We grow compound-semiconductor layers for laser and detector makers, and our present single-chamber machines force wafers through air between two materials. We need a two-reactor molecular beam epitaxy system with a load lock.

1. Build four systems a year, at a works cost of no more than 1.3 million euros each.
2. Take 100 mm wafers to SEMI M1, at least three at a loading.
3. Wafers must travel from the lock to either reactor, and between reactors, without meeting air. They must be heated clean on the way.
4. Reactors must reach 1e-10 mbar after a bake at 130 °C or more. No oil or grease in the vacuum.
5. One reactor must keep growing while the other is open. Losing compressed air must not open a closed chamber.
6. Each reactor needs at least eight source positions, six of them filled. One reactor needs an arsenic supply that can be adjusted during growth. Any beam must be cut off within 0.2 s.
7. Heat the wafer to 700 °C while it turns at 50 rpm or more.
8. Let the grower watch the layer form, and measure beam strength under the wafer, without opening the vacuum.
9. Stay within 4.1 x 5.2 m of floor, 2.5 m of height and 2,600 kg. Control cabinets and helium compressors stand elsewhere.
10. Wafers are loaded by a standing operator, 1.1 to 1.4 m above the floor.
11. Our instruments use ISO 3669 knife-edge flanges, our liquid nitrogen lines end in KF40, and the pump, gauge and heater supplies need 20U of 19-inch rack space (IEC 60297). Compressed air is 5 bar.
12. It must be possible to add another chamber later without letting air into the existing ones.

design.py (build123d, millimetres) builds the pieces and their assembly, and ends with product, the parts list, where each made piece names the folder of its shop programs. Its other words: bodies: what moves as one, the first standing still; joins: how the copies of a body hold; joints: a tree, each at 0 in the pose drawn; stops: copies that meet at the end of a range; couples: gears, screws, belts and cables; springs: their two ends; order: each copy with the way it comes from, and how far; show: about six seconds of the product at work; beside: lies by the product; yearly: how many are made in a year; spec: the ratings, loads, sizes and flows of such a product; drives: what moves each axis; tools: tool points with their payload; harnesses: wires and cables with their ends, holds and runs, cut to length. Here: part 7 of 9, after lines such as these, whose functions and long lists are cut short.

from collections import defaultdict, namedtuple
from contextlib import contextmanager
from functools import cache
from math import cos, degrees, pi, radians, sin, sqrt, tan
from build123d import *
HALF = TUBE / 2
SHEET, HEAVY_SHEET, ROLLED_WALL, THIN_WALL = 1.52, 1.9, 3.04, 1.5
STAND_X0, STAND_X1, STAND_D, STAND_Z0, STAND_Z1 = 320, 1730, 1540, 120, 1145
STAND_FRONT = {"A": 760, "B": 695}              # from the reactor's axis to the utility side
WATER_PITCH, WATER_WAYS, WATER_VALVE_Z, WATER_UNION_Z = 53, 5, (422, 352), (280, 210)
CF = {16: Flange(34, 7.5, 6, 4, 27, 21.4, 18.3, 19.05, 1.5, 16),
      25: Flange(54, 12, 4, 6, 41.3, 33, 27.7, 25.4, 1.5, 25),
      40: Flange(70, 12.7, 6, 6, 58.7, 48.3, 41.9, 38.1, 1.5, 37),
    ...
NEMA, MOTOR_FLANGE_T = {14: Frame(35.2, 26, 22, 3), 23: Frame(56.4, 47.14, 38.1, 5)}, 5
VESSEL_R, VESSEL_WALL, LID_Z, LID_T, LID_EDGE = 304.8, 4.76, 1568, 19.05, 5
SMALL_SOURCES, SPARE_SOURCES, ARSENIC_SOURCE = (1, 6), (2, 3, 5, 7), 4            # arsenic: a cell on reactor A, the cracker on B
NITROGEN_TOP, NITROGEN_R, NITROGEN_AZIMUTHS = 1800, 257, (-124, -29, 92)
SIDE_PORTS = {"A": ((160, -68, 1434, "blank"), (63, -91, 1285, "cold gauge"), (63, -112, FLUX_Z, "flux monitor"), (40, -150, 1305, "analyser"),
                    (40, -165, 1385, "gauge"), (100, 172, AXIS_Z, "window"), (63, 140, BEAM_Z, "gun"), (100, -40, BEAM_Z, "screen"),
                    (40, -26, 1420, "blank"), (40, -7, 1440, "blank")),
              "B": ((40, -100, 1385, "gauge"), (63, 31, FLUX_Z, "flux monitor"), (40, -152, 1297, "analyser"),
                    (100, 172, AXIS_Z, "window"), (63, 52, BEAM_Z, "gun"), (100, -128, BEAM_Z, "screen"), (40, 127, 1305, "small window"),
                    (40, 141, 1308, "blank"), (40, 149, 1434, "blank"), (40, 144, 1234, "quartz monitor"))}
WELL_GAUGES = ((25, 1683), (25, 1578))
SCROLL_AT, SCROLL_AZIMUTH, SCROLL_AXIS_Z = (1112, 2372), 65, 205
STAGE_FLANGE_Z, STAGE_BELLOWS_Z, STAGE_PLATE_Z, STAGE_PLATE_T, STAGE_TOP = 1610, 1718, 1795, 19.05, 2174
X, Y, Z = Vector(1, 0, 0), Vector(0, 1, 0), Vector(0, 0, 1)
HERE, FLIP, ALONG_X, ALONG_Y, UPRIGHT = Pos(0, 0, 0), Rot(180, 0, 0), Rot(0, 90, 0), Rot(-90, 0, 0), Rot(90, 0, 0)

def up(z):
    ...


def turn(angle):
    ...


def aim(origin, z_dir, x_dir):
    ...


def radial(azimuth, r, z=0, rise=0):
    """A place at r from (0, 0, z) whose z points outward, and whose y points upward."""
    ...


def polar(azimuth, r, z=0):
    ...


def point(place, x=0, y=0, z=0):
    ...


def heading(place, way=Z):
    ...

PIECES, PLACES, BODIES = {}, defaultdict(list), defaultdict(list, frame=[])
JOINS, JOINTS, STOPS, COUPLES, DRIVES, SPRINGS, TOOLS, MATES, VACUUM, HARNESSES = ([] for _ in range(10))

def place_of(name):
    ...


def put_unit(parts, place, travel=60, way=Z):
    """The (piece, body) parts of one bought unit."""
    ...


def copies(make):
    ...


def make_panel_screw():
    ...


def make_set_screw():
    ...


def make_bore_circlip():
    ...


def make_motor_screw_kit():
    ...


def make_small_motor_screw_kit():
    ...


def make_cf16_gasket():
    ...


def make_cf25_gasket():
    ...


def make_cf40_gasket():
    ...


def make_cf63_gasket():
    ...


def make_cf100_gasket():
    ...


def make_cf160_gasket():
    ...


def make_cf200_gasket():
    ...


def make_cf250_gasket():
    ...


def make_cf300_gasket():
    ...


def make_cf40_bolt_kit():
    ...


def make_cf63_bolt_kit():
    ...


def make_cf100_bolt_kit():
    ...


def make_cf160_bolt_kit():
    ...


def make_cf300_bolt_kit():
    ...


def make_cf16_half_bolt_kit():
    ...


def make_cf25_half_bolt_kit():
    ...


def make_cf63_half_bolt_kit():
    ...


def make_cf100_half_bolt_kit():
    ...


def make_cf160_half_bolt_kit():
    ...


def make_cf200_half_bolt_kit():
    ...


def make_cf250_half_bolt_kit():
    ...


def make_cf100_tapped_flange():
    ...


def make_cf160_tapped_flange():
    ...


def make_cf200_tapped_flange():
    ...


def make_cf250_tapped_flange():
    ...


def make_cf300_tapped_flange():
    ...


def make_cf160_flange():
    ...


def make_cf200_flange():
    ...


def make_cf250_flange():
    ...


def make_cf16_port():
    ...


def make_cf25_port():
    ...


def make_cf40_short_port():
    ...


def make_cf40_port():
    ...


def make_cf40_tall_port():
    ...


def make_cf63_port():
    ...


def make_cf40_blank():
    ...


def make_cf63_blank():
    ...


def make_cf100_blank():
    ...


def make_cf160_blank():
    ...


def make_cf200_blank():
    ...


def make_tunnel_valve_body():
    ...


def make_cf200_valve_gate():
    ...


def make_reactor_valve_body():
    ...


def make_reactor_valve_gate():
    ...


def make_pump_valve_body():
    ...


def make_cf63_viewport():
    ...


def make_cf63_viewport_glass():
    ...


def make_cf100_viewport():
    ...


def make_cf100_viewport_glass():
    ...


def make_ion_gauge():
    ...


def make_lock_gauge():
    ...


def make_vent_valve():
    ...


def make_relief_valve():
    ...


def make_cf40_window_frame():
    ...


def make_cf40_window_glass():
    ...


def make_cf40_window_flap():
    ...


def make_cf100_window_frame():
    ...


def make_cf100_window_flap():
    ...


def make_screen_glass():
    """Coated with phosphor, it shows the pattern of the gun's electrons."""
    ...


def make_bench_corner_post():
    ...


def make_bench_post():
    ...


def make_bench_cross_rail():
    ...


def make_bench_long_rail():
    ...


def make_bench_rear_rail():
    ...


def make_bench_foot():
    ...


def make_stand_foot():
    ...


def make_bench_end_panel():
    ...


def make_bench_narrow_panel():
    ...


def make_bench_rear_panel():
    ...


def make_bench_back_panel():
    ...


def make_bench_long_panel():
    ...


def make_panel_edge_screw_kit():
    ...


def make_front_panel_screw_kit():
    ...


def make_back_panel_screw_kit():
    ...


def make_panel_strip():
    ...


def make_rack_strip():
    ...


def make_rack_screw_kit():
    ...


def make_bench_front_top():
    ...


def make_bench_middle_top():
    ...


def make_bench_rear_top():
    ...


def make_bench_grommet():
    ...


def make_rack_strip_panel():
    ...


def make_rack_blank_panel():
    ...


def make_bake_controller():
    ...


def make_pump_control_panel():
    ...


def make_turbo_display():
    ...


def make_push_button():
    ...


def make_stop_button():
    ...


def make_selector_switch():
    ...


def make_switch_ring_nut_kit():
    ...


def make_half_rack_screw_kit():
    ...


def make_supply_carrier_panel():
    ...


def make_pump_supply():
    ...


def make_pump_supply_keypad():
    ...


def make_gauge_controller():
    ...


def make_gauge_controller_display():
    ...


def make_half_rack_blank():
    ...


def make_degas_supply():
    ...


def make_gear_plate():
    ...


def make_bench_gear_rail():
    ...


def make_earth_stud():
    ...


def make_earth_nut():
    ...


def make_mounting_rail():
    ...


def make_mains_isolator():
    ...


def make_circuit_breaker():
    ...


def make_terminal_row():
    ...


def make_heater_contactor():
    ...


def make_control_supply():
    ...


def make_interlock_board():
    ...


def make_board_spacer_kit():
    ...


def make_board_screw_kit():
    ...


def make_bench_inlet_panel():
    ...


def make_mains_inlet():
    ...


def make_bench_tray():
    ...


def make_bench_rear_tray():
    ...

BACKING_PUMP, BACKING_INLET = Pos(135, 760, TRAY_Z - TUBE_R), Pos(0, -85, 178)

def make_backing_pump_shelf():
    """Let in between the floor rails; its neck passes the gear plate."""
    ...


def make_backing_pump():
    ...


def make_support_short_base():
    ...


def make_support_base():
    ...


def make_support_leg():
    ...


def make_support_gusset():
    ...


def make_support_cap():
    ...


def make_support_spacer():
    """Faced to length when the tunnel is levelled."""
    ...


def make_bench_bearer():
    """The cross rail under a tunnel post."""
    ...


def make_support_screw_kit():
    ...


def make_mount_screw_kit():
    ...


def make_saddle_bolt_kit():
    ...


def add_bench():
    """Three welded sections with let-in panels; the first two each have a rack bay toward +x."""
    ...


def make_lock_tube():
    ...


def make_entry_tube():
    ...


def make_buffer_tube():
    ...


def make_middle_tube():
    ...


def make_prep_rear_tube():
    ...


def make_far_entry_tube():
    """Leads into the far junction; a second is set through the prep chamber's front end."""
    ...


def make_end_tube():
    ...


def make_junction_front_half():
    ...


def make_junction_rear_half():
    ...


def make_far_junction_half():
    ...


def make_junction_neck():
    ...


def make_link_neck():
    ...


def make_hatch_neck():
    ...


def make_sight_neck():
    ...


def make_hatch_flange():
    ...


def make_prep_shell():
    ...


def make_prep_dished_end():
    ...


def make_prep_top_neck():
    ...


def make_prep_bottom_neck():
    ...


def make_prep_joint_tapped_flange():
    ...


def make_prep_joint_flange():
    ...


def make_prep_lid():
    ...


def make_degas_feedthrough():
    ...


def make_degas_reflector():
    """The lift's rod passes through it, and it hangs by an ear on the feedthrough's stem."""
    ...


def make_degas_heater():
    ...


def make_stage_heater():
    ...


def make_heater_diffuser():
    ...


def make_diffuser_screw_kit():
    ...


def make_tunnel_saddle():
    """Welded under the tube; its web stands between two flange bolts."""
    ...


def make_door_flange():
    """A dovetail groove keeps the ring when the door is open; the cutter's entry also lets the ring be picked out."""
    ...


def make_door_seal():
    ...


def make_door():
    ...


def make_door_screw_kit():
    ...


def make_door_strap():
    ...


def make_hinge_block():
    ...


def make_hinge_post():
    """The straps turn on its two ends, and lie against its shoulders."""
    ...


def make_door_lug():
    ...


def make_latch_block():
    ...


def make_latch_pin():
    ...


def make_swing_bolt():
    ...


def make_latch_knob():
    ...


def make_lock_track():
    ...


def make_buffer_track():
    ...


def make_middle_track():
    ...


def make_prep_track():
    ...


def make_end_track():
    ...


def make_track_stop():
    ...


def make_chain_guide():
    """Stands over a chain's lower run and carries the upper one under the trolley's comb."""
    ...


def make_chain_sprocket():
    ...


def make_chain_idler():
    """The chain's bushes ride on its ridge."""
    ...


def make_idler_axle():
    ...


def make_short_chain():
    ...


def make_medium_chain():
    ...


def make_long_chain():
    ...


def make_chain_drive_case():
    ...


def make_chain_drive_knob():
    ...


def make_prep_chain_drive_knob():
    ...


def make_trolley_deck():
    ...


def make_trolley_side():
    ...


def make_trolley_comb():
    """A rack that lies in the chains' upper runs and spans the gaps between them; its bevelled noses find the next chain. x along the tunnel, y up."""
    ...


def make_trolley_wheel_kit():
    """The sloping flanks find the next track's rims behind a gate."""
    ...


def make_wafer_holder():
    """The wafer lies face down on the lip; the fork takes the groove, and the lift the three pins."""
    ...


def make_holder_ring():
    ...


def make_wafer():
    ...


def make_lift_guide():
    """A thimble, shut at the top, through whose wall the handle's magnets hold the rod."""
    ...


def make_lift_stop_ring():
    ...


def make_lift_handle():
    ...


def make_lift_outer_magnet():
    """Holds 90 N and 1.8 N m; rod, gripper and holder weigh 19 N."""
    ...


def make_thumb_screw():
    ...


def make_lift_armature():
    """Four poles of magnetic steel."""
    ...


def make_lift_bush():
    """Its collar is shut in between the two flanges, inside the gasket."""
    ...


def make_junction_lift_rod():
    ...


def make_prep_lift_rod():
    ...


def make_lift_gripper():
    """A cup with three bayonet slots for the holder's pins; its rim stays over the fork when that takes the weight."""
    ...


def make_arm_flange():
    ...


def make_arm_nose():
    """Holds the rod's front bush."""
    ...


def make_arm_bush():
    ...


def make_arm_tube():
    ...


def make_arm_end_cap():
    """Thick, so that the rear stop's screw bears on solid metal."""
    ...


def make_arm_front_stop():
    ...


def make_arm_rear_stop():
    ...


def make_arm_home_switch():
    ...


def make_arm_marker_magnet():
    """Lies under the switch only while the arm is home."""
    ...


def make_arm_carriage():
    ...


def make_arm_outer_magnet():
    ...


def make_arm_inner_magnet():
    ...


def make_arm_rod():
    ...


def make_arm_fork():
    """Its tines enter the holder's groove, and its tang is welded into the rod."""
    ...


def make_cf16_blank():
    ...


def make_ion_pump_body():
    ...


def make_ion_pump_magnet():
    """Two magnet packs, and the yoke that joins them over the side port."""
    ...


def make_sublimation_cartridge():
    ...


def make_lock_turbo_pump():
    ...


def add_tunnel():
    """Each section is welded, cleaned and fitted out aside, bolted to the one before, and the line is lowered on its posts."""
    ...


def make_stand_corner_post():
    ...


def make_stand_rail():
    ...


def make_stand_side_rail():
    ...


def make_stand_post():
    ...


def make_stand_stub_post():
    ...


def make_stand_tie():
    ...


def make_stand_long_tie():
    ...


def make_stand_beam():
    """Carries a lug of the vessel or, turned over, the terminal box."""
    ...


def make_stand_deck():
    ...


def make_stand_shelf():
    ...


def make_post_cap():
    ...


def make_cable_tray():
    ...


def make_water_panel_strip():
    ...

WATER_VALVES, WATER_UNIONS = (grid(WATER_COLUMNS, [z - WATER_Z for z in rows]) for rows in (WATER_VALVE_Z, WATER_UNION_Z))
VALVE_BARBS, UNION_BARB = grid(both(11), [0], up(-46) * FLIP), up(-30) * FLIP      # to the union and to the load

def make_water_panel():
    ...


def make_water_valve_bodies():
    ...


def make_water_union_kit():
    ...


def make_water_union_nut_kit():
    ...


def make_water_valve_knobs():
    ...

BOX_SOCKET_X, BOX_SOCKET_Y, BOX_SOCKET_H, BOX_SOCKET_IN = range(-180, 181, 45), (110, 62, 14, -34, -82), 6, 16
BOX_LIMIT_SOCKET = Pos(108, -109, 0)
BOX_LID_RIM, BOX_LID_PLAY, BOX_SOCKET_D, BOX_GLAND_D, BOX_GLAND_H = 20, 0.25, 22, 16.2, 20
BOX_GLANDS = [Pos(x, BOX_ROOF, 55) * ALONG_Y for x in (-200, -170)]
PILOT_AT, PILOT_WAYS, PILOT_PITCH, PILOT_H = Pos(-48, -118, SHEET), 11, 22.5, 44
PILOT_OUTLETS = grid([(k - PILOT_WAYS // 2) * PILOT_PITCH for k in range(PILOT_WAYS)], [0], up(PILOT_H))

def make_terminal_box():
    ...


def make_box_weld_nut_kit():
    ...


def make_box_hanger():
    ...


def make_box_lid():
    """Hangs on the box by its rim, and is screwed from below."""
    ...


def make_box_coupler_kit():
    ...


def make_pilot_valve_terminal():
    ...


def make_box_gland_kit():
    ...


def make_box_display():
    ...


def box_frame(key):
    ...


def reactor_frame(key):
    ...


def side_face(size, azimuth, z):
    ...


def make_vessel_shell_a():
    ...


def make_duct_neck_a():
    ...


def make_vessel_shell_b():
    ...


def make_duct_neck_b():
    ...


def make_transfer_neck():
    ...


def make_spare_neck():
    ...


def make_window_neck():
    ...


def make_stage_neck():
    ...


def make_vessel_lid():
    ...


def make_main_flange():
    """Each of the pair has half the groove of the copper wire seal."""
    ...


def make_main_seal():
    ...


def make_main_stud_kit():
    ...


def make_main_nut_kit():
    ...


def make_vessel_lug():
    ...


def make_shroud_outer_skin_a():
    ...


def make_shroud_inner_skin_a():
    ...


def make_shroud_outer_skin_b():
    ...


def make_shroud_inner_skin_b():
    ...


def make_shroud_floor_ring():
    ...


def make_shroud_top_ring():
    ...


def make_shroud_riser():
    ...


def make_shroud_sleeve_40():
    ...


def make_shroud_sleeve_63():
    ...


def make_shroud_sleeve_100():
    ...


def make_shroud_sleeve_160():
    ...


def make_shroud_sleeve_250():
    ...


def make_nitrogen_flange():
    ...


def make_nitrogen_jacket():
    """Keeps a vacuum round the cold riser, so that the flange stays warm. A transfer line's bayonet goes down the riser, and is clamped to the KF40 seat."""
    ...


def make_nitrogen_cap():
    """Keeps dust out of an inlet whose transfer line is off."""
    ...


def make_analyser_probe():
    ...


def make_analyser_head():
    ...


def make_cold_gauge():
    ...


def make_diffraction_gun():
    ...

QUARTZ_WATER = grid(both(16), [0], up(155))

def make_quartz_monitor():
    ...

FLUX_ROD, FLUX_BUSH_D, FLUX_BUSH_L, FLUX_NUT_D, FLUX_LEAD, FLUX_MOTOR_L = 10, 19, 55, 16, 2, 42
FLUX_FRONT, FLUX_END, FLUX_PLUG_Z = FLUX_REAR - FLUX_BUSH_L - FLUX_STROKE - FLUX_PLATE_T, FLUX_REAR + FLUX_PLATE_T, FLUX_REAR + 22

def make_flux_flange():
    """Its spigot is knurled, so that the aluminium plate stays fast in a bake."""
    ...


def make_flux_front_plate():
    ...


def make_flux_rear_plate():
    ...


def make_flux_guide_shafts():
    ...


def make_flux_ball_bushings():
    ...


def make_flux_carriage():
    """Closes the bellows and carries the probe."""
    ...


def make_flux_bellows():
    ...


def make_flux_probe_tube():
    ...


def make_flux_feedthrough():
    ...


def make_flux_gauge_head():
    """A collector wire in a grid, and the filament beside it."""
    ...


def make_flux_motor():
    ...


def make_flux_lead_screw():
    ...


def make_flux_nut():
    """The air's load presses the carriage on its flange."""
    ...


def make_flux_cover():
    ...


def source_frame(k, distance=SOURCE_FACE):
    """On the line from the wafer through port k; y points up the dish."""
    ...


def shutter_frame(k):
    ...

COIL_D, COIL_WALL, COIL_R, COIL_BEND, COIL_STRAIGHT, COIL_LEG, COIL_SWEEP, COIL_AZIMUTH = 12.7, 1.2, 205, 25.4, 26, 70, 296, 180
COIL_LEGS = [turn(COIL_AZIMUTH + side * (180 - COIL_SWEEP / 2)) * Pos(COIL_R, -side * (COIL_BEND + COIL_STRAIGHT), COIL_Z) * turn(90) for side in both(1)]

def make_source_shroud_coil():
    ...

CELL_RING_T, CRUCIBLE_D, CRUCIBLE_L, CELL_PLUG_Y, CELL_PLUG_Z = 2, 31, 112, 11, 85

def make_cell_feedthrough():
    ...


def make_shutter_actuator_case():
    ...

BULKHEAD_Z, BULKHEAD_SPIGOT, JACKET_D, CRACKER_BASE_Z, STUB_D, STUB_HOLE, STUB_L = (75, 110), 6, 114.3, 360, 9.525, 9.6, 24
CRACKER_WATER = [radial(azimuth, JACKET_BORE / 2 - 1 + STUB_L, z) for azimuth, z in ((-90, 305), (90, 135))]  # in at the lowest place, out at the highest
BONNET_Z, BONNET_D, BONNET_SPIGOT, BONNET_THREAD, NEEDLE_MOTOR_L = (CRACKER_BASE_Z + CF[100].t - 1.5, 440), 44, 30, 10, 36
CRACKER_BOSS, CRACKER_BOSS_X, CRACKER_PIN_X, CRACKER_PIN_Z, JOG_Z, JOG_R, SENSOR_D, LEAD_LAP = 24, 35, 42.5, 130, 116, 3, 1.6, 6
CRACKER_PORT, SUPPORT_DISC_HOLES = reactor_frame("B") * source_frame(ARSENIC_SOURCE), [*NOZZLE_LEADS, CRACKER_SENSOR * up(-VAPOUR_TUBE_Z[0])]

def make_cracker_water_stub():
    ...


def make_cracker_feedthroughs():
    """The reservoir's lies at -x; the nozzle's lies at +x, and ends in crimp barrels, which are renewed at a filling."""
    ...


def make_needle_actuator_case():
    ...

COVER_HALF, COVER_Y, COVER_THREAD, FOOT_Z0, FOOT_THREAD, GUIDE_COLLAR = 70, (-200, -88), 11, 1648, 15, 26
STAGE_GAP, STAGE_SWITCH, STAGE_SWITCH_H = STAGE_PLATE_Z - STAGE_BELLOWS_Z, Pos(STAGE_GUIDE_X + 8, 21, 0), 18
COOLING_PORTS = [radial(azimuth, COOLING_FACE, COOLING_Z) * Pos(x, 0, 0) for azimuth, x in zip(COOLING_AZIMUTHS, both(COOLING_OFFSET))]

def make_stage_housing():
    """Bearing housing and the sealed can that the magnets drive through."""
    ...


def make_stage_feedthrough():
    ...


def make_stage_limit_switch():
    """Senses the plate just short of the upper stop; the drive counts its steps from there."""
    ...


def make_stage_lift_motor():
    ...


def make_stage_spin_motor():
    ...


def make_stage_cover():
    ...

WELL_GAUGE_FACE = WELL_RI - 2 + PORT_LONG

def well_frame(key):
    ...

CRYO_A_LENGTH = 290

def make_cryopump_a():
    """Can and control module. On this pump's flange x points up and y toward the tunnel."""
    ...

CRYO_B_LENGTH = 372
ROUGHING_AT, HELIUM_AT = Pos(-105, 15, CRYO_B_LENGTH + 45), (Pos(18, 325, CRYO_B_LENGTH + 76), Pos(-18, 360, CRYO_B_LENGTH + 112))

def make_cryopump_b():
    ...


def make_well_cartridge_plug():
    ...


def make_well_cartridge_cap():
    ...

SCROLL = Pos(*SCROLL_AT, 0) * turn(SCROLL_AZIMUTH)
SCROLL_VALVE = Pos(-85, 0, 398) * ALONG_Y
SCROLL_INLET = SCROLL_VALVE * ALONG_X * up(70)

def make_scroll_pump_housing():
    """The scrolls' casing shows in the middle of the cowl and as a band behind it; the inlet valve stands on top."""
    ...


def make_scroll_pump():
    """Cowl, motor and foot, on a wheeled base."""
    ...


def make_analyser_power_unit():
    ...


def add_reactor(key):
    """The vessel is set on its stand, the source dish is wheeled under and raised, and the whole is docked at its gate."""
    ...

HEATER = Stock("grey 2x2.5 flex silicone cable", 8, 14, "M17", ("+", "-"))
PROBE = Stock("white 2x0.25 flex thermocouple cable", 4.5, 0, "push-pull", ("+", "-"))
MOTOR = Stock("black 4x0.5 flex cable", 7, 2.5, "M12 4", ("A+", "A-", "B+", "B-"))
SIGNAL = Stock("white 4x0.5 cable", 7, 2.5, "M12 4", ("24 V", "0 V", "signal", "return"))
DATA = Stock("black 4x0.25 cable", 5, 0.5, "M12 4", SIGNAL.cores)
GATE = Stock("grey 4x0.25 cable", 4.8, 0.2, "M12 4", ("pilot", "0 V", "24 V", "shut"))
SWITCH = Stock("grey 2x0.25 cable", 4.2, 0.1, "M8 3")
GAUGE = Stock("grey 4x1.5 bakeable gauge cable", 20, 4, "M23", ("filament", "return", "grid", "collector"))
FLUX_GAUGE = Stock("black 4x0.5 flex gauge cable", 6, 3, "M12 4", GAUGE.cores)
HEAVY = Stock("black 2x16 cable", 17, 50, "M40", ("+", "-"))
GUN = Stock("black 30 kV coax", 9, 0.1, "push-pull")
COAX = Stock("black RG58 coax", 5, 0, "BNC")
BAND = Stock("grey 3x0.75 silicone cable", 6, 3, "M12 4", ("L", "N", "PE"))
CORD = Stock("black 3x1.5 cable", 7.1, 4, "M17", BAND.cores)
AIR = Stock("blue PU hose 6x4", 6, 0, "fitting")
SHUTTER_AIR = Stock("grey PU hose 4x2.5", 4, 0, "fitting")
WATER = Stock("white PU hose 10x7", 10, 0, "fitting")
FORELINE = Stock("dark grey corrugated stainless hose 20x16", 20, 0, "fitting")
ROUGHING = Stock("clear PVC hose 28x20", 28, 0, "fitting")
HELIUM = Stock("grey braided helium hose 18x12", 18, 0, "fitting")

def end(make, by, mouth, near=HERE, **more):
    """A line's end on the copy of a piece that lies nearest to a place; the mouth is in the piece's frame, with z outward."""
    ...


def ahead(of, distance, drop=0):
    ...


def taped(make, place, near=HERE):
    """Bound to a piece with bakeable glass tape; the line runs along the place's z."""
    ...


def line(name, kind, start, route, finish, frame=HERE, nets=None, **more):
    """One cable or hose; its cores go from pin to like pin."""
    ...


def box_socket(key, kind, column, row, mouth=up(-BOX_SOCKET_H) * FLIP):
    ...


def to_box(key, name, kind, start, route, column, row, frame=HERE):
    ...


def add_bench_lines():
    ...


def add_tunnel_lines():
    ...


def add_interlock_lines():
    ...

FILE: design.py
TRAY_LANE, CELL_LINES = Pos(80, 40.5 + DATA.d / 2, 0), (("heater", HEATER, -CELL_PLUG_Y), ("thermocouple", PROBE, CELL_PLUG_Y))


def valve_barb(key, column, row, side):
    return end(make_water_valve_bodies, "fitting", WATER_VALVES[2 * column + row] * VALVE_BARBS[side], box_frame(key))


def to_water_panel(key, name, column, *lines):
    """The supply and the return of one load, each as its end and its route."""
    for row, (way, (start, route)) in enumerate(zip(("supply", "return"), lines)):
        barb = valve_barb(key, column, row, 1)
        line(f"{name} {way} {key}", WATER, start, [*route, ahead(barb, 130)], barb, reactor_frame(key))


def add_water_lines(key):
    """Each way runs from its coupling through a valve to the load, and back through a second valve and coupling."""
    at = reactor_frame(key)
    for column in range(WATER_WAYS):
        for row, (way, loop) in enumerate((("supply", 75), ("return", 32))):
            ends = end(make_water_union_kit, "fitting", WATER_UNIONS[2 * column + 1 - row] * UNION_BARB, box_frame(key)), valve_barb(key, column, row, 0)
            a, b = ahead(ends[0], loop + 16), ahead(ends[1], loop)
            line(f"Water way {column + 1} {way} {key}", WATER, ends[0], [a + (b - a) * 0.17, b + (a - b) * 0.17], ends[1])
    legs = [end(make_source_shroud_coil, "fitting", leg * Pos(COIL_D / 4, 0, 0) * FLIP, at) for leg in COIL_LEGS]
    to_water_panel(key, "Source shroud", 3, *[(leg, [ahead(leg, 200), (-200 + 40 * k, -280, 500 - 50 * k)]) for k, leg in enumerate(legs)])
    near, far = (end(make_stage_housing, "fitting", port * Pos(0, 1, 0), at) for port in COOLING_PORTS)
    down = lambda k: [(255, 95 + 16 * k, 1775), (350, 16 * k - 10, 1680), (455 + 10 * k, 12 * k - 135, 1560), (520 + 14 * k, -250, 1250), (505 + 14 * k, -265, 900), (200, -330, 560 - 50 * k)]
    to_water_panel(key, "Stage", 4, (near, [ahead(near, 70), (150, 125, 1830), *down(0)]),
                   (far, [ahead(far, 55), (-100, 80, 1845), (-35, 140, 1845), (140, 148, 1830), *down(1)]))
    if key == "B":
        inlet, outlet = (end(make_cracker_water_stub, "fitting", HERE, CRACKER_PORT * stub) for stub in CRACKER_WATER)
        over = [Vector(point(CRACKER_PORT, *p)) for p in ((-45, 175, 140), (-125, 150, 160), (-150, 0, 260))]
        to_water_panel(key, "Cracker", 1, (inlet, [ahead(inlet, 110), (-380, 100, 400)]), (outlet, [ahead(outlet, 50), *over, (-440, 60, 400)]))
        stubs = [end(make_quartz_monitor, "fitting", stub) for stub in QUARTZ_WATER]
        to_water_panel(key, "Quartz monitor", 0, *[(stub, [ahead(stub, 100, 15), (-600 + 20 * k, 340, 1170), (-580 + 20 * k, 170, 900), (-480, -150, 520 - 40 * k)]) for k, stub in enumerate(stubs)])


def add_box_earth(key):
    """The box, and through its hanger the stand, is earthed at the tag of the cryopump's mains coupler."""
    stud = end(make_earth_stud, "ring M5", aim((0, 0, SHEET), Y, Z), box_frame(key))
    tag = end(make_box_coupler_kit, "spade 6.3", Pos(BOX_SOCKET_X[0] - 6, BOX_SOCKET_Y[2], BOX_SOCKET_IN), box_frame(key))
    HARNESSES.append({"name": f"Box earth {key}", "after": f"@terminal box {key}", "ends": {"a": stud, "b": tag}, "runs": [["a", 115, "b"]],
                      "wires": [["PE", "a.1", "b.1", "2.5 mm2 green-yellow"]]})


def add_pilot_lines(key):
    """Inside the box, a hose arches from each pilot valve to its coupler; those to the upper rows pass over the others."""
    upper = {"A": ((8, 0), (6, 3), (8, 3)), "B": ((8, 0), (8, 1), (4, 3))}[key]
    couplers = [*[(column, 4) for column in (0, 1, 2)], *upper, *[(column, 4) for column in range(4, 9)]]
    for n, (outlet, (column, row)) in enumerate(zip(PILOT_OUTLETS, couplers), 1):
        kind, rise = SHUTTER_AIR if row == 4 and 0 < column < 8 else AIR, 26 if row == 4 else 56
        valve, coupler = end(make_pilot_valve_terminal, kind.plug, outlet, box_frame(key)), box_socket(key, kind, column, row, up(BOX_SOCKET_IN))
        a, b = ahead(valve, rise), ahead(coupler, rise + PILOT_H + SHEET - BOX_SOCKET_IN)
        line(f"Pilot hose {n} {key}", kind, valve, [a + (b - a) * 0.2, b + (a - b) * 0.2], coupler, after=f"@terminal box {key}")


def add_cracker_lines():
    at = reactor_frame("B")
    for zone, angle, column, aside in (("Cracking zone", 0, 1, -30), ("Reservoir", 180, 3, 30)):
        for row, (use, kind, y) in enumerate(CELL_LINES):
            plug = end(make_cracker_feedthroughs, kind.plug, turn(angle) * Pos(CRACKER_BOSS_X, y, CRACKER_BASE_Z + CELL_PLUG_Z))
            to_box("B", f"{zone} {use}", kind, plug, [ahead(plug, 130, 50), (aside - 640, 440 + aside + 2 * y, 330), (aside - 520, 290 + aside + 2 * y, 260), (aside - 150, -150, 270 + y)], column, row, at)
    lead = end(make_needle_actuator_case, "lead", up(NEEDLE_MOTOR_L))
    to_box("B", "Arsenic valve", MOTOR, lead, [ahead(lead, 110, 50), (-660, 450, 300), (-520, 280, 225), (-150, -150, 225)], 3, 4, at)


def add_reactor_lines(key):
    """Most lines hang down inside the stand to the back of its terminal box."""
    at, front = reactor_frame(key), -STAND_FRONT[key]
    for column, k in ((1, ARSENIC_SOURCE), (2, 6), (4, 8), (5, 9), (6, 0), (7, 1)):
        for row, (use, kind, y) in enumerate(CELL_LINES):
            if (key, k) != ("B", ARSENIC_SOURCE):
                plug = end(make_cell_feedthrough, kind.plug, Pos(0, y, CELL_PLUG_Z), at * source_frame(k))
                below = point(source_frame(k), z=CELL_PLUG_Z)
                to_box(key, f"Source {k + 1} {use}", kind, plug, [ahead(plug, 105, 60), (0.6 * below[0] + 110 + 2 * y, 0.6 * below[1] + 0.25 * front, 500 - 4 * y)], column, row, at)
        union = end(make_shutter_actuator_case, "fitting", up(112), at * shutter_frame(k))
        below = point(shutter_frame(k), z=112)
        to_box(key, f"Shutter {k + 1} air", SHUTTER_AIR, union, [ahead(union, 70, 70), (0.7 * below[0] + 90, 0.7 * below[1] + 0.2 * front, 380)], column, 4, at)
    to_box(key, "Main shutter air", AIR, end(make_shutter_actuator_case, "fitting", radial(60, 22, 90), at * up(NITROGEN_TOP)),
           [(-115, 225, 1660), (-60, 335, 1590), (80, 350, 1545), (155, 350, 1440), (165, 340, 1200), (230, 335, 1060), (265, 365, 900), (280, 250, 450), (200, -200, 250)], 0, 4, at)
    to_box(key, "Lift motor", MOTOR, end(make_stage_lift_motor, "lead", radial(0, 28.2, 60), at),
           [(56, -105, 1900), (66, -72, 1888), (84, -85, 1855), taped(make_stage_cover, Pos(COVER_HALF + MOTOR.d / 2, -104, 1800), at), (115, -90, 1725),
            taped(make_nitrogen_jacket, Pos(0, (CF[40].tube + MOTOR.d) / 2, 85) * ALONG_X, at * polar(NITROGEN_AZIMUTHS[1], NITROGEN_R, LID_Z)),
            (310, -110, 1665), (400, -200, 1550), (450, -300, 1250), (450, -320, 900), (385, front + 330, 420)], 5, 2, at)
    line(f"Lift limit {key}", SWITCH._replace(cores=("24 V", "home")), end(make_stage_limit_switch, "lead", up(STAGE_SWITCH_H), at),
         [(52, -104, 1884), (68, -78, 1870), (88, -105, 1840), taped(make_stage_cover, Pos(COVER_HALF + SWITCH.d / 2, -124, 1800), at), (112, -105, 1705), (215, -84, 1675),
          (305, -105, 1635), (388, -212, 1545), (435, -310, 1250), (435, -330, 900), (350, front + 330, 400), (330, front + 150, 190)],
         end(make_box_coupler_kit, SWITCH.plug, BOX_LIMIT_SOCKET * up(-BOX_SOCKET_H) * FLIP, at), at)
    for row, (use, kind, y) in enumerate((("heater", HEATER._replace(amps=20, plug="M23"), -7), ("thermocouple", PROBE, 7)), 2):
        to_box(key, f"Stage {use}", kind, end(make_stage_feedthrough, "lead", up(STAGE_TOP - 14) * radial(4 * y, 14), at),
               [(75, 4 * y, 2110), (150, 5 * y, 1990), (245, y - 25, 1835), (320, y - 50, 1720), (430, y - 160, 1600), (490, y - 280, 1250), (490, y - 300, 900), (470, front + 330, 420)], 7, row, at)
    to_box(key, "Spin motor", MOTOR, end(make_stage_spin_motor, "M12 4", radial(0, 28.2, 40), at),
           [(205, -20, 1915), (215, -60, 1780), (310, -85, 1680), (415, -185, 1570), (470, -290, 1250), (470, -310, 900), (430, front + 330, 420)], 6, 2, at)
    gauge = end(make_ion_gauge, "lead", up(118), at * side_face(*next(p[:3] for p in SIDE_PORTS[key] if p[3] == "gauge")))
    power, data = (end(make_analyser_head, "lead", Pos(0, y, 418), at) for y in (22, -45))
    gun, flux = end(make_diffraction_gun, "lead", up(400), at), end(make_flux_motor, "lead", radial(0, NEMA[14].side / 2, FLUX_MOTOR_L / 2), at)
    flux_gauge = end(make_flux_feedthrough, FLUX_GAUGE.plug, up(FLUX_PLUG_Z), at, exit=heading(place_of(flux["on"]), -Y))
    add_water_lines(key)
    add_pilot_lines(key)
    add_box_earth(key)
    if key == "A":
        to_box(key, "Gun", GUN, gun, [(-670, 575, 1240), (-630, 640, 1080), (-380, 640, 620), (-50, 350, 290), (150, -250, 260)], 1, 2, at)
        to_box(key, "Well sublimator", HEAVY, end(make_well_cartridge_cap, "lead", up(44) * ALONG_X * up(50)),
               [(-170, 1030, 1730), (-240, 960, 1520), (-240, 740, 1250), (-235, 660, 1080), (-150, 560, 600), (50, 300, 320), (200, -200, 260)], 2, 3, at)
        to_box(key, "Gauge", GAUGE, gauge, [(-1500, 940, 1425), (-1520, 950, 1515), (-1490, 995, 1612), (-1370, 1080, 1670),
                                           taped(make_shutter_actuator_case, radial(115, 32.5, 75) * Rot(0, -90, 0), at * up(NITROGEN_TOP)),
                                           (-1040, 1330, 1660), (-1130, 1450, 1480), (-1150, 1560, 1150), (-1000, 1640, 750), (-900, 1300, 300)], 1, 3)
        to_box(key, "Analyser power", DATA, power, [(-1680, 660, 1290), (-1640, 650, 1190), (-1530, 640, 995), (-1300, 600, 710), (-965, 560, 470)], 0, 0)
        line("Analyser data A", DATA, data, [(-1665, 665, 1220), (-1580, 645, 1115), (-1485, 560, 760), (-1450, 480, 470), (-1490, 457, 360),
                                             taped(make_cable_tray, TRAY_LANE * up(320))], end(make_cable_tray, "open", TRAY_LANE * up(250)))
        line("Flux monitor A", MOTOR, flux, [(-1030, 345, 1275), (-910, 295, 1200), (-880, 280, 870)], end(make_box_gland_kit, "lead", BOX_GLANDS[1] * up(BOX_GLAND_H), at))
        line("Flux gauge A", FLUX_GAUGE, flux_gauge, [(-1170, 390, 1165), (-1040, 340, 1165), (-945, 295, 1130), (-915, 275, 870)], end(make_box_gland_kit, "lead", BOX_GLANDS[0] * up(BOX_GLAND_H), at))
        to_box(key, "Cold gauge", SIGNAL, end(make_cold_gauge, "lead", up(310)), [(-915, 350, 1260), (-770, 330, 1210), (-580, 400, 1215), (-450, 600, 1200), (-430, 640, 1050), (-420, 600, 450)], 8, 2)
    else:
        to_box(key, "Gauge", GAUGE, gauge, [(1000, 4350, 1370), (850, 4330, 1300), (680, 4130, 1220), (640, 4085, 1080), (675, 4115, 900), (640, 4050, 450)], 5, 3)
        line("Analyser power B", SIGNAL, power, [(1705, 4140, 1290), (1690, 4000, 1215), (1670, 3400, 1160), (1680, 3050, 1160)], end(make_analyser_power_unit, "lead", Pos(112, 15, 20) * ALONG_X))
        to_box(key, "Gun", GUN, gun, [(535, 690, 1240), (520, 730, 1080), (490, 560, 600), (400, 100, 330)], 4, 2, at)
        add_cracker_lines()
        to_box(key, "Flux gauge", FLUX_GAUGE, flux_gauge, [(600, 345, 1175), (520, 290, 1165), (470, 240, 1080), (450, 170, 900), (400, 100, 500)], 3, 2, at)
        to_box(key, "Quartz monitor", COAX, end(make_quartz_monitor, COAX.plug, up(160)), [(-540, 400, 1205), (-560, 470, 1080), (-430, 600, 700), (-50, 380, 320), (120, -150, 330)], 0, 1, at)
        for k, (azimuth, z) in enumerate(WELL_GAUGES):
            head = end(make_ion_gauge, "lead", up(118), well_frame(key) * radial(azimuth, WELL_GAUGE_FACE, z))
            to_box(key, f"Well gauge {k + 1}", DATA, head, [ahead(head, 90, 50), (420 - 20 * k, 760, 1350), (400 - 20 * k, 720, 1050), (360 - 20 * k, 560, 600), (300 - 20 * k, 100, 320)], 2 - k, 2, at)
        to_box(key, "Analyser mains", CORD._replace(kind="white 3x1.5 cable", amps=0.4), end(make_analyser_power_unit, "lead", Pos(112, -15, 20) * ALONG_X),
               [(1700, 2940, 1168), (1750, 2985, 1150), (1762, 3020, 1060), (1740, 3080, 600), (1640, 3300, 280), (1200, 3900, 240)], 0, 3)
        to_box(key, "Analyser data", DATA, data, [(1680, 4125, 1215), (1605, 4075, 1160), (1570, 4050, 1050), (1450, 3980, 720), (1100, 4100, 400)], 0, 0)
        to_box(key, "Flux monitor", MOTOR, flux, [(380, 3255, 1215), (400, 3265, 1050), (400, 3330, 600), (420, 3600, 260)], 8, 3)


def add_pump_lines():
    pilot = Pos(0, 522, 0) * ALONG_X
    to_box("A", "Pump gate air", AIR, end(make_pump_valve_body, "fitting", pilot * up(68), well_frame("A")),
           [(-410, 2400, 1600), (-420, 2310, 1505), (-420, 2270, 1390), (-350, 2245, 1020), (-350, 2100, 720), (-410, 1750, 300), (-410, 900, 230)], 8, 3)
    to_box("B", "Pump gate air", AIR, end(make_pump_valve_body, "fitting", pilot * FLIP * up(68), well_frame("B")),
           [(1410, 2590, 1085), (1285, 2640, 1010), (1125, 2830, 910), (900, 3300, 400), (650, 3900, 250)], 4, 3)
    switches = Pos(0, 575, 0) * ALONG_X
    to_box("A", "Pump gate", GATE, end(make_pump_valve_body, GATE.plug, switches * up(50), well_frame("A")),
           [(-365, 2420, 1660), (-390, 2335, 1505), (-400, 2290, 1390), (-335, 2260, 1020), (-335, 2110, 720), (-430, 1750, 300), (-520, 900, 260)], 4, 2)
    to_box("B", "Pump gate", GATE, end(make_pump_valve_body, GATE.plug, switches * FLIP * up(50), well_frame("B")),
           [(1470, 2560, 1080), (1290, 2625, 990), (1125, 2830, 890), (880, 3300, 400), (700, 3900, 270)], 2, 3)
    to_box("A", "Cryopump", CORD, end(make_cryopump_a, "C13", Pos(-190, 77, CRYO_A_LENGTH + 45) * FLIP),
           [(-865, 2610, 1335), (-890, 2400, 1170), (-900, 2050, 850), (-820, 1700, 620), (-700, 1200, 300), (-740, 750, 240)], 0, 2)
    to_box("B", "Cryopump", CORD, end(make_cryopump_b, "C13", Pos(55, 100, CRYO_B_LENGTH + 140) * ALONG_X), [(1030, 2890, 500), (960, 3150, 280), (780, 3850, 260)], 0, 2)
    heater = BAND._replace(kind="black 3x0.75 silicone cable")
    line("Regeneration heater A", heater, end(make_cryopump_a, "lead", Pos(-140, 77, CRYO_A_LENGTH + 45) * FLIP), [(-142, 70, CRYO_A_LENGTH - 20)],
         end(make_cryopump_a, "lead", radial(155, 112, CRYO_A_LENGTH - 45)), PLACES[make_cryopump_a.title][0])
    line("Regeneration heater B", heater, end(make_cryopump_b, "lead", Pos(55, -25, CRYO_B_LENGTH + 120) * ALONG_X), [(92, -25, CRYO_B_LENGTH + 90)],
         end(make_cryopump_b, "lead", Pos(75, -25, CRYO_B_LENGTH)), PLACES[make_cryopump_b.title][0])
    to_box("B", "Scroll pump", CORD, end(make_scroll_pump, "C13", Pos(175, -80, SCROLL_AXIS_Z - 85) * ALONG_X),
           [(1300, 2620, 70), (1250, 2800, 20), (1100, 3050, 30), (900, 3400, 80), (760, 3950, 230)], 1, 3)
    line("Foreline", FORELINE, end(make_lock_turbo_pump, "fitting", up(135) * Rot(0, -90, 0) * up(73)),
         [(-300, 172, 1050), (-370, 185, 790), (-415, 195, 650), (-360, 198, 562), (-270, 198, 555), (-190, 270, 520), (-100, 520, 480), (20, 640, 470), (125, 672, 420)],
         end(make_backing_pump, "fitting", BACKING_INLET))
    to_box("B", "Well sublimator", HEAVY, end(make_well_cartridge_plug, "lead", up(90) * ALONG_X * up(66)),
           [(810, 3085, 1905), (750, 3085, 1820), (730, 3130, 1720), (715, 3220, 1550), (720, 3270, 1150), (720, 3280, 600), (720, 3700, 260)], 3, 3)
    line("Roughing hose", ROUGHING, end(make_cryopump_b, "fitting", ROUGHING_AT * Pos(-17, 0, -50) * FLIP),
         [(990, 2575, 820), (1090, 2570, 865), (1215, 2560, 790), (1275, 2545, 640), (1250, 2520, 490), (1170, 2460, 410)], end(make_scroll_pump_housing, "fitting", SCROLL_INLET))
    for k, coupling in enumerate(HELIUM_AT):
        line(f"Helium line {k + 1}", HELIUM, end(make_cryopump_b, "fitting", coupling), [(1245 + 22 * k, 2800, 440 - 30 * k), (1225 + 22 * k, 3000, 260 - 20 * k), (1235 + 25 * k, 3220, 200), (1330 + 10 * k, 3320 - 20 * k, 185 - 10 * k), (1480, 3295, 170 - 25 * k)],
             end(make_stand_rail, "open", Pos(10 - 20 * k, HALF + HELIUM.d / 2, 0), Pos(STAND_X1, 3225, STAND_Z0)))         # on to the compressor
    line("Roughing valve air", AIR, end(make_cryopump_b, "fitting", ROUGHING_AT * Pos(-17, 15, 26)), [(1000, 2560, 540), (1010, 2480, 440)],
         end(make_scroll_pump_housing, "fitting", SCROLL_VALVE * up(130) * ALONG_X * up(24)))
    to_box("B", "Purge gas", AIR, end(make_cryopump_b, "fitting", ROUGHING_AT * Pos(-17, -15, 26)), [(900, 2580, 500), (850, 2640, 330), (760, 2950, 220), (650, 3700, 220)], 6, 3)


add_bench()
add_tunnel()
add_reactor("A")
add_reactor("B")
scroll_pump = put_unit([(make_scroll_pump, None), (make_scroll_pump_housing, None)], SCROLL)
add_bench_lines()
add_tunnel_lines()
add_interlock_lines()
add_reactor_lines("A")
add_reactor_lines("B")
add_pump_lines()

if __name__ == "__main__":
    assembly = Compound(children=[
        *copies(make_panel_screw),  # Panel screw
        *copies(make_set_screw),  # Set screw
        *copies(make_bore_circlip),  # Bore circlip
        *copies(make_motor_screw_kit),  # Motor screw kit
        *copies(make_small_motor_screw_kit),  # Small motor screw kit
        *copies(make_cf16_gasket),  # CF16 gasket
        *copies(make_cf25_gasket),  # CF25 gasket
        *copies(make_cf40_gasket),  # CF40 gasket
        *copies(make_cf63_gasket),  # CF63 gasket
        *copies(make_cf100_gasket),  # CF100 gasket
        *copies(make_cf160_gasket),  # CF160 gasket
        *copies(make_cf200_gasket),  # CF200 gasket
        *copies(make_cf250_gasket),  # CF250 gasket
        *copies(make_cf300_gasket),  # CF300 gasket
        *copies(make_cf40_bolt_kit),  # CF40 bolt kit
        *copies(make_cf63_bolt_kit),  # CF63 bolt kit
        *copies(make_cf100_bolt_kit),  # CF100 bolt kit
        *copies(make_cf160_bolt_kit),  # CF160 bolt kit
        *copies(make_cf300_bolt_kit),  # CF300 bolt kit
        *copies(make_cf16_half_bolt_kit),  # CF16 half bolt kit
        *copies(make_cf25_half_bolt_kit),  # CF25 half bolt kit
        *copies(make_cf63_half_bolt_kit),  # CF63 half bolt kit
        *copies(make_cf100_half_bolt_kit),  # CF100 half bolt kit
        *copies(make_cf160_half_bolt_kit),  # CF160 half bolt kit
        *copies(make_cf200_half_bolt_kit),  # CF200 half bolt kit
        *copies(make_cf250_half_bolt_kit),  # CF250 half bolt kit
        *copies(make_cf100_tapped_flange),  # CF100 tapped flange
        *copies(make_cf160_tapped_flange),  # CF160 tapped flange
        *copies(make_cf200_tapped_flange),  # CF200 tapped flange
        *copies(make_cf250_tapped_flange),  # CF250 tapped flange
        *copies(make_cf300_tapped_flange),  # CF300 tapped flange
        *copies(make_cf160_flange),  # CF160 flange
        *copies(make_cf200_flange),  # CF200 flange
        *copies(make_cf250_flange),  # CF250 flange
        *copies(make_cf16_port),  # CF16 port
        *copies(make_cf25_port),  # CF25 port
        *copies(make_cf40_short_port),  # CF40 short port
        *copies(make_cf40_port),  # CF40 port
        *copies(make_cf40_tall_port),  # CF40 tall port
        *copies(make_cf63_port),  # CF63 port
        *copies(make_cf40_blank),  # CF40 blank
        *copies(make_cf63_blank),  # CF63 blank
        *copies(make_cf100_blank),  # CF100 blank
        *copies(make_cf160_blank),  # CF160 blank
        *copies(make_cf200_blank),  # CF200 blank
        *copies(make_tunnel_valve_body),  # Tunnel valve body
        *copies(make_cf200_valve_gate),  # CF200 valve gate
        *copies(make_reactor_valve_body),  # Reactor valve body
        *copies(make_reactor_valve_gate),  # Reactor valve gate
        *copies(make_pump_valve_body),  # Pump valve body
        *copies(make_cf63_viewport),  # CF63 viewport
        *copies(make_cf63_viewport_glass),  # CF63 viewport glass
        *copies(make_cf100_viewport),  # CF100 viewport
        *copies(make_cf100_viewport_glass),  # CF100 viewport glass
        *copies(make_ion_gauge),  # Ion gauge
        *copies(make_lock_gauge),  # Lock gauge
        *copies(make_vent_valve),  # Vent valve
        *copies(make_relief_valve),  # Relief valve
        *copies(make_cf40_window_frame),  # CF40 window frame
        *copies(make_cf40_window_glass),  # CF40 window glass
        *copies(make_cf40_window_flap),  # CF40 window flap
        *copies(make_cf100_window_frame),  # CF100 window frame
        *copies(make_cf100_window_flap),  # CF100 window flap
        *copies(make_screen_glass),  # Screen glass
        *copies(make_bench_corner_post),  # Bench corner post
        *copies(make_bench_post),  # Bench post
        *copies(make_bench_cross_rail),  # Bench cross rail
        *copies(make_bench_long_rail),  # Bench long rail
        *copies(make_bench_rear_rail),  # Bench rear rail
        *copies(make_bench_foot),  # Bench foot
        *copies(make_stand_foot),  # Stand foot
        *copies(make_bench_end_panel),  # Bench end panel
        *copies(make_bench_narrow_panel),  # Bench narrow panel
        *copies(make_bench_rear_panel),  # Bench rear panel
        *copies(make_bench_back_panel),  # Bench back panel
        *copies(make_bench_long_panel),  # Bench long panel
        *copies(make_panel_edge_screw_kit),  # Panel edge screw kit
        *copies(make_front_panel_screw_kit),  # Front panel screw kit
        *copies(make_back_panel_screw_kit),  # Back panel screw kit
        *copies(make_panel_strip),  # Panel strip
        *copies(make_rack_strip),  # Rack strip
        *copies(make_rack_screw_kit),  # Rack screw kit
        *copies(make_bench_front_top),  # Bench front top
        *copies(make_bench_middle_top),  # Bench middle top
        *copies(make_bench_rear_top),  # Bench rear top
        *copies(make_bench_grommet),  # Bench grommet
        *copies(make_rack_strip_panel),  # Rack strip panel

        *copies(make_rack_blank_panel),  # Rack blank panel
        *copies(make_bake_controller),  # Bake controller
        *copies(make_pump_control_panel),  # Pump control panel
        *copies(make_turbo_display),  # Turbo display
        *copies(make_push_button),  # Push button
        *copies(make_stop_button),  # Stop button
        *copies(make_selector_switch),  # Selector switch
        *copies(make_switch_ring_nut_kit),  # Switch ring nut kit
        *copies(make_half_rack_screw_kit),  # Half rack screw kit
        *copies(make_supply_carrier_panel),  # Supply carrier panel
        *copies(make_pump_supply),  # Pump supply
        *copies(make_pump_supply_keypad),  # Pump supply keypad
        *copies(make_gauge_controller),  # Gauge controller
        *copies(make_gauge_controller_display),  # Gauge controller display
        *copies(make_half_rack_blank),  # Half rack blank
        *copies(make_degas_supply),  # Degas supply
        *copies(make_gear_plate),  # Gear plate
        *copies(make_bench_gear_rail),  # Bench gear rail
        *copies(make_earth_stud),  # Earth stud
        *copies(make_earth_nut),  # Earth nut
        *copies(make_mounting_rail),  # Mounting rail
        *copies(make_mains_isolator),  # Mains isolator
        *copies(make_circuit_breaker),  # Circuit breaker
        *copies(make_terminal_row),  # Terminal row
        *copies(make_heater_contactor),  # Heater contactor
        *copies(make_control_supply),  # Control supply
        *copies(make_interlock_board),  # Interlock board
        *copies(make_board_spacer_kit),  # Board spacer kit
        *copies(make_board_screw_kit),  # Board screw kit
        *copies(make_bench_inlet_panel),  # Bench inlet panel
        *copies(make_mains_inlet),  # Mains inlet
        *copies(make_bench_tray),  # Bench tray
        *copies(make_bench_rear_tray),  # Bench rear tray
        *copies(make_backing_pump_shelf),  # Backing pump shelf
        *copies(make_backing_pump),  # Backing pump
        *copies(make_support_short_base),  # Support short base
        *copies(make_support_base),  # Support base
        *copies(make_support_leg),  # Support leg
        *copies(make_support_gusset),  # Support gusset
        *copies(make_support_cap),  # Support cap
        *copies(make_support_spacer),  # Support spacer
        *copies(make_bench_bearer),  # Bench bearer
        *copies(make_support_screw_kit),  # Support screw kit
        *copies(make_mount_screw_kit),  # Mount screw kit
        *copies(make_saddle_bolt_kit),  # Saddle bolt kit
        *copies(make_lock_tube),  # Lock tube
        *copies(make_entry_tube),  # Entry tube
        *copies(make_buffer_tube),  # Buffer tube
        *copies(make_middle_tube),  # Middle tube
        *copies(make_prep_rear_tube),  # Prep rear tube
        *copies(make_far_entry_tube),  # Far entry tube
        *copies(make_end_tube),  # End tube
        *copies(make_junction_front_half),  # Junction front half
        *copies(make_junction_rear_half),  # Junction rear half
        *copies(make_far_junction_half),  # Far junction half
        *copies(make_junction_neck),  # Junction neck
        *copies(make_link_neck),  # Link neck
        *copies(make_hatch_neck),  # Hatch neck
        *copies(make_sight_neck),  # Sight neck
        *copies(make_hatch_flange),  # Hatch flange
        *copies(make_prep_shell),  # Prep shell
        *copies(make_prep_dished_end),  # Prep dished end
        *copies(make_prep_top_neck),  # Prep top neck
        *copies(make_prep_bottom_neck),  # Prep bottom neck
        *copies(make_prep_joint_tapped_flange),  # Prep joint tapped flange
        *copies(make_prep_joint_flange),  # Prep joint flange
        *copies(make_prep_lid),  # Prep lid
        *copies(make_degas_feedthrough),  # Degas feedthrough
        *copies(make_degas_reflector),  # Degas reflector
        *copies(make_degas_heater),  # Degas heater
        *copies(make_stage_heater),  # Stage heater
        *copies(make_heater_diffuser),  # Heater diffuser
        *copies(make_diffuser_screw_kit),  # Diffuser screw kit
        *copies(make_tunnel_saddle),  # Tunnel saddle
        *copies(make_door_flange),  # Door flange
        *copies(make_door_seal),  # Door seal
        *copies(make_door),  # Door
        *copies(make_door_screw_kit),  # Door screw kit
        *copies(make_door_strap),  # Door strap
        *copies(make_hinge_block),  # Hinge block
        *copies(make_hinge_post),  # Hinge post
        *copies(make_door_lug),  # Door lug
        *copies(make_latch_block),  # Latch block
        *copies(make_latch_pin),  # Latch pin
        *copies(make_swing_bolt),  # Swing bolt
        *copies(make_latch_knob),  # Latch knob
        *copies(make_lock_track),  # Lock track
        *copies(make_buffer_track),  # Buffer track
        *copies(make_middle_track),  # Middle track
        *copies(make_prep_track),  # Prep track
        *copies(make_end_track),  # End track
        *copies(make_track_stop),  # Track stop
        *copies(make_chain_guide),  # Chain guide
        *copies(make_chain_sprocket),  # Chain sprocket
        *copies(make_chain_idler),  # Chain idler
        *copies(make_idler_axle),  # Idler axle
        *copies(make_short_chain),  # Short chain
        *copies(make_medium_chain),  # Medium chain
        *copies(make_long_chain),  # Long chain
        *copies(make_chain_drive_case),  # Chain drive case
        *copies(make_chain_drive_knob),  # Chain drive knob
        *copies(make_prep_chain_drive_knob),  # Prep chain drive knob
        *copies(make_trolley_deck),  # Trolley deck
        *copies(make_trolley_side),  # Trolley side
        *copies(make_trolley_comb),  # Trolley comb
        *copies(make_trolley_wheel_kit),  # Trolley wheel kit
        *copies(make_wafer_holder),  # Wafer holder
        *copies(make_holder_ring),  # Holder ring
        *copies(make_wafer),  # Wafer
        *copies(make_lift_guide),  # Lift guide
        *copies(make_lift_stop_ring),  # Lift stop ring
        *copies(make_lift_handle),  # Lift handle
        *copies(make_lift_outer_magnet),  # Lift outer magnet
        *copies(make_thumb_screw),  # Thumb screw
        *copies(make_lift_armature),  # Lift armature
        *copies(make_lift_bush),  # Lift bush
        *copies(make_junction_lift_rod),  # Junction lift rod
        *copies(make_prep_lift_rod),  # Prep lift rod
        *copies(make_lift_gripper),  # Lift gripper
        *copies(make_arm_flange),  # Arm flange
        *copies(make_arm_nose),  # Arm nose
        *copies(make_arm_bush),  # Arm bush
        *copies(make_arm_tube),  # Arm tube
        *copies(make_arm_end_cap),  # Arm end cap
        *copies(make_arm_front_stop),  # Arm front stop
        *copies(make_arm_rear_stop),  # Arm rear stop
        *copies(make_arm_home_switch),  # Arm home switch
        *copies(make_arm_marker_magnet),  # Arm marker magnet
        *copies(make_arm_carriage),  # Arm carriage
        *copies(make_arm_outer_magnet),  # Arm outer magnet
        *copies(make_arm_inner_magnet),  # Arm inner magnet
        *copies(make_arm_rod),  # Arm rod
        *copies(make_arm_fork),  # Arm fork
        *copies(make_cf16_blank),  # CF16 blank
        *copies(make_ion_pump_body),  # Ion pump body
        *copies(make_ion_pump_magnet),  # Ion pump magnet
        *copies(make_sublimation_cartridge),  # Sublimation cartridge
        *copies(make_lock_turbo_pump),  # Lock turbo pump
        *copies(make_stand_corner_post),  # Stand corner post
        *copies(make_stand_rail),  # Stand rail
        *copies(make_stand_side_rail),  # Stand side rail
        *copies(make_stand_post),  # Stand post
        *copies(make_stand_stub_post),  # Stand stub post
        *copies(make_stand_tie),  # Stand tie
        *copies(make_stand_long_tie),  # Stand long tie
        *copies(make_stand_beam),  # Stand beam
        *copies(make_stand_deck),  # Stand deck
        *copies(make_stand_shelf),  # Stand shelf
        *copies(make_post_cap),  # Post cap
        *copies(make_cable_tray),  # Cable tray
        *copies(make_water_panel_strip),  # Water panel strip
        *copies(make_water_panel),  # Water panel
        *copies(make_water_valve_bodies),  # Water valve bodies
        *copies(make_water_union_kit),  # Water union kit
        *copies(make_water_union_nut_kit),  # Water union nut kit
        *copies(make_water_valve_knobs),  # Water valve knobs
        *copies(make_terminal_box),  # Terminal box
        *copies(make_box_weld_nut_kit),  # Box weld nut kit
        *copies(make_box_hanger),  # Box hanger
        *copies(make_box_lid),  # Box lid
        *copies(make_box_coupler_kit),  # Box coupler kit
        *copies(make_pilot_valve_terminal),  # Pilot valve terminal
        *copies(make_box_gland_kit),  # Box gland kit
        *copies(make_box_display),  # Box display
        *copies(make_vessel_shell_a),  # Vessel shell A
        *copies(make_duct_neck_a),  # Duct neck A
        *copies(make_vessel_shell_b),  # Vessel shell B
        *copies(make_duct_neck_b),  # Duct neck B
        *copies(make_transfer_neck),  # Transfer neck
        *copies(make_spare_neck),  # Spare neck
        *copies(make_window_neck),  # Window neck
        *copies(make_stage_neck),  # Stage neck
        *copies(make_vessel_lid),  # Vessel lid
        *copies(make_main_flange),  # Main flange
        *copies(make_main_seal),  # Main seal
        *copies(make_main_stud_kit),  # Main stud kit
        *copies(make_main_nut_kit),  # Main nut kit
        *copies(make_vessel_lug),  # Vessel lug
        *copies(make_shroud_outer_skin_a),  # Shroud outer skin A
        *copies(make_shroud_inner_skin_a),  # Shroud inner skin A
        *copies(make_shroud_outer_skin_b),  # Shroud outer skin B
        *copies(make_shroud_inner_skin_b),  # Shroud inner skin B
        *copies(make_shroud_floor_ring),  # Shroud floor ring
        *copies(make_shroud_top_ring),  # Shroud top ring
        *copies(make_shroud_riser),  # Shroud riser
        *copies(make_shroud_sleeve_40),  # Shroud sleeve 40
        *copies(make_shroud_sleeve_63),  # Shroud sleeve 63
        *copies(make_shroud_sleeve_100),  # Shroud sleeve 100
        *copies(make_shroud_sleeve_160),  # Shroud sleeve 160
        *copies(make_shroud_sleeve_250),  # Shroud sleeve 250
        *copies(make_nitrogen_flange),  # Nitrogen flange
        *copies(make_nitrogen_jacket),  # Nitrogen jacket
        *copies(make_nitrogen_cap),  # Nitrogen cap
        *copies(make_analyser_probe),  # Analyser probe
        *copies(make_analyser_head),  # Analyser head
        *copies(make_cold_gauge),  # Cold gauge
        *copies(make_diffraction_gun),  # Diffraction gun
        *copies(make_quartz_monitor),  # Quartz monitor
        *copies(make_flux_flange),  # Flux flange
        *copies(make_flux_front_plate),  # Flux front plate
        *copies(make_flux_rear_plate),  # Flux rear plate
        *copies(make_flux_guide_shafts),  # Flux guide shafts
        *copies(make_flux_ball_bushings),  # Flux ball bushings
        *copies(make_flux_carriage),  # Flux carriage
        *copies(make_flux_bellows),  # Flux bellows
        *copies(make_flux_probe_tube),  # Flux probe tube
        *copies(make_flux_feedthrough),  # Flux feedthrough
        *copies(make_flux_gauge_head),  # Flux gauge head
        *copies(make_flux_motor),  # Flux motor
        *copies(make_flux_lead_screw),  # Flux lead screw
        *copies(make_flux_nut),  # Flux nut
        *copies(make_flux_cover),  # Flux cover
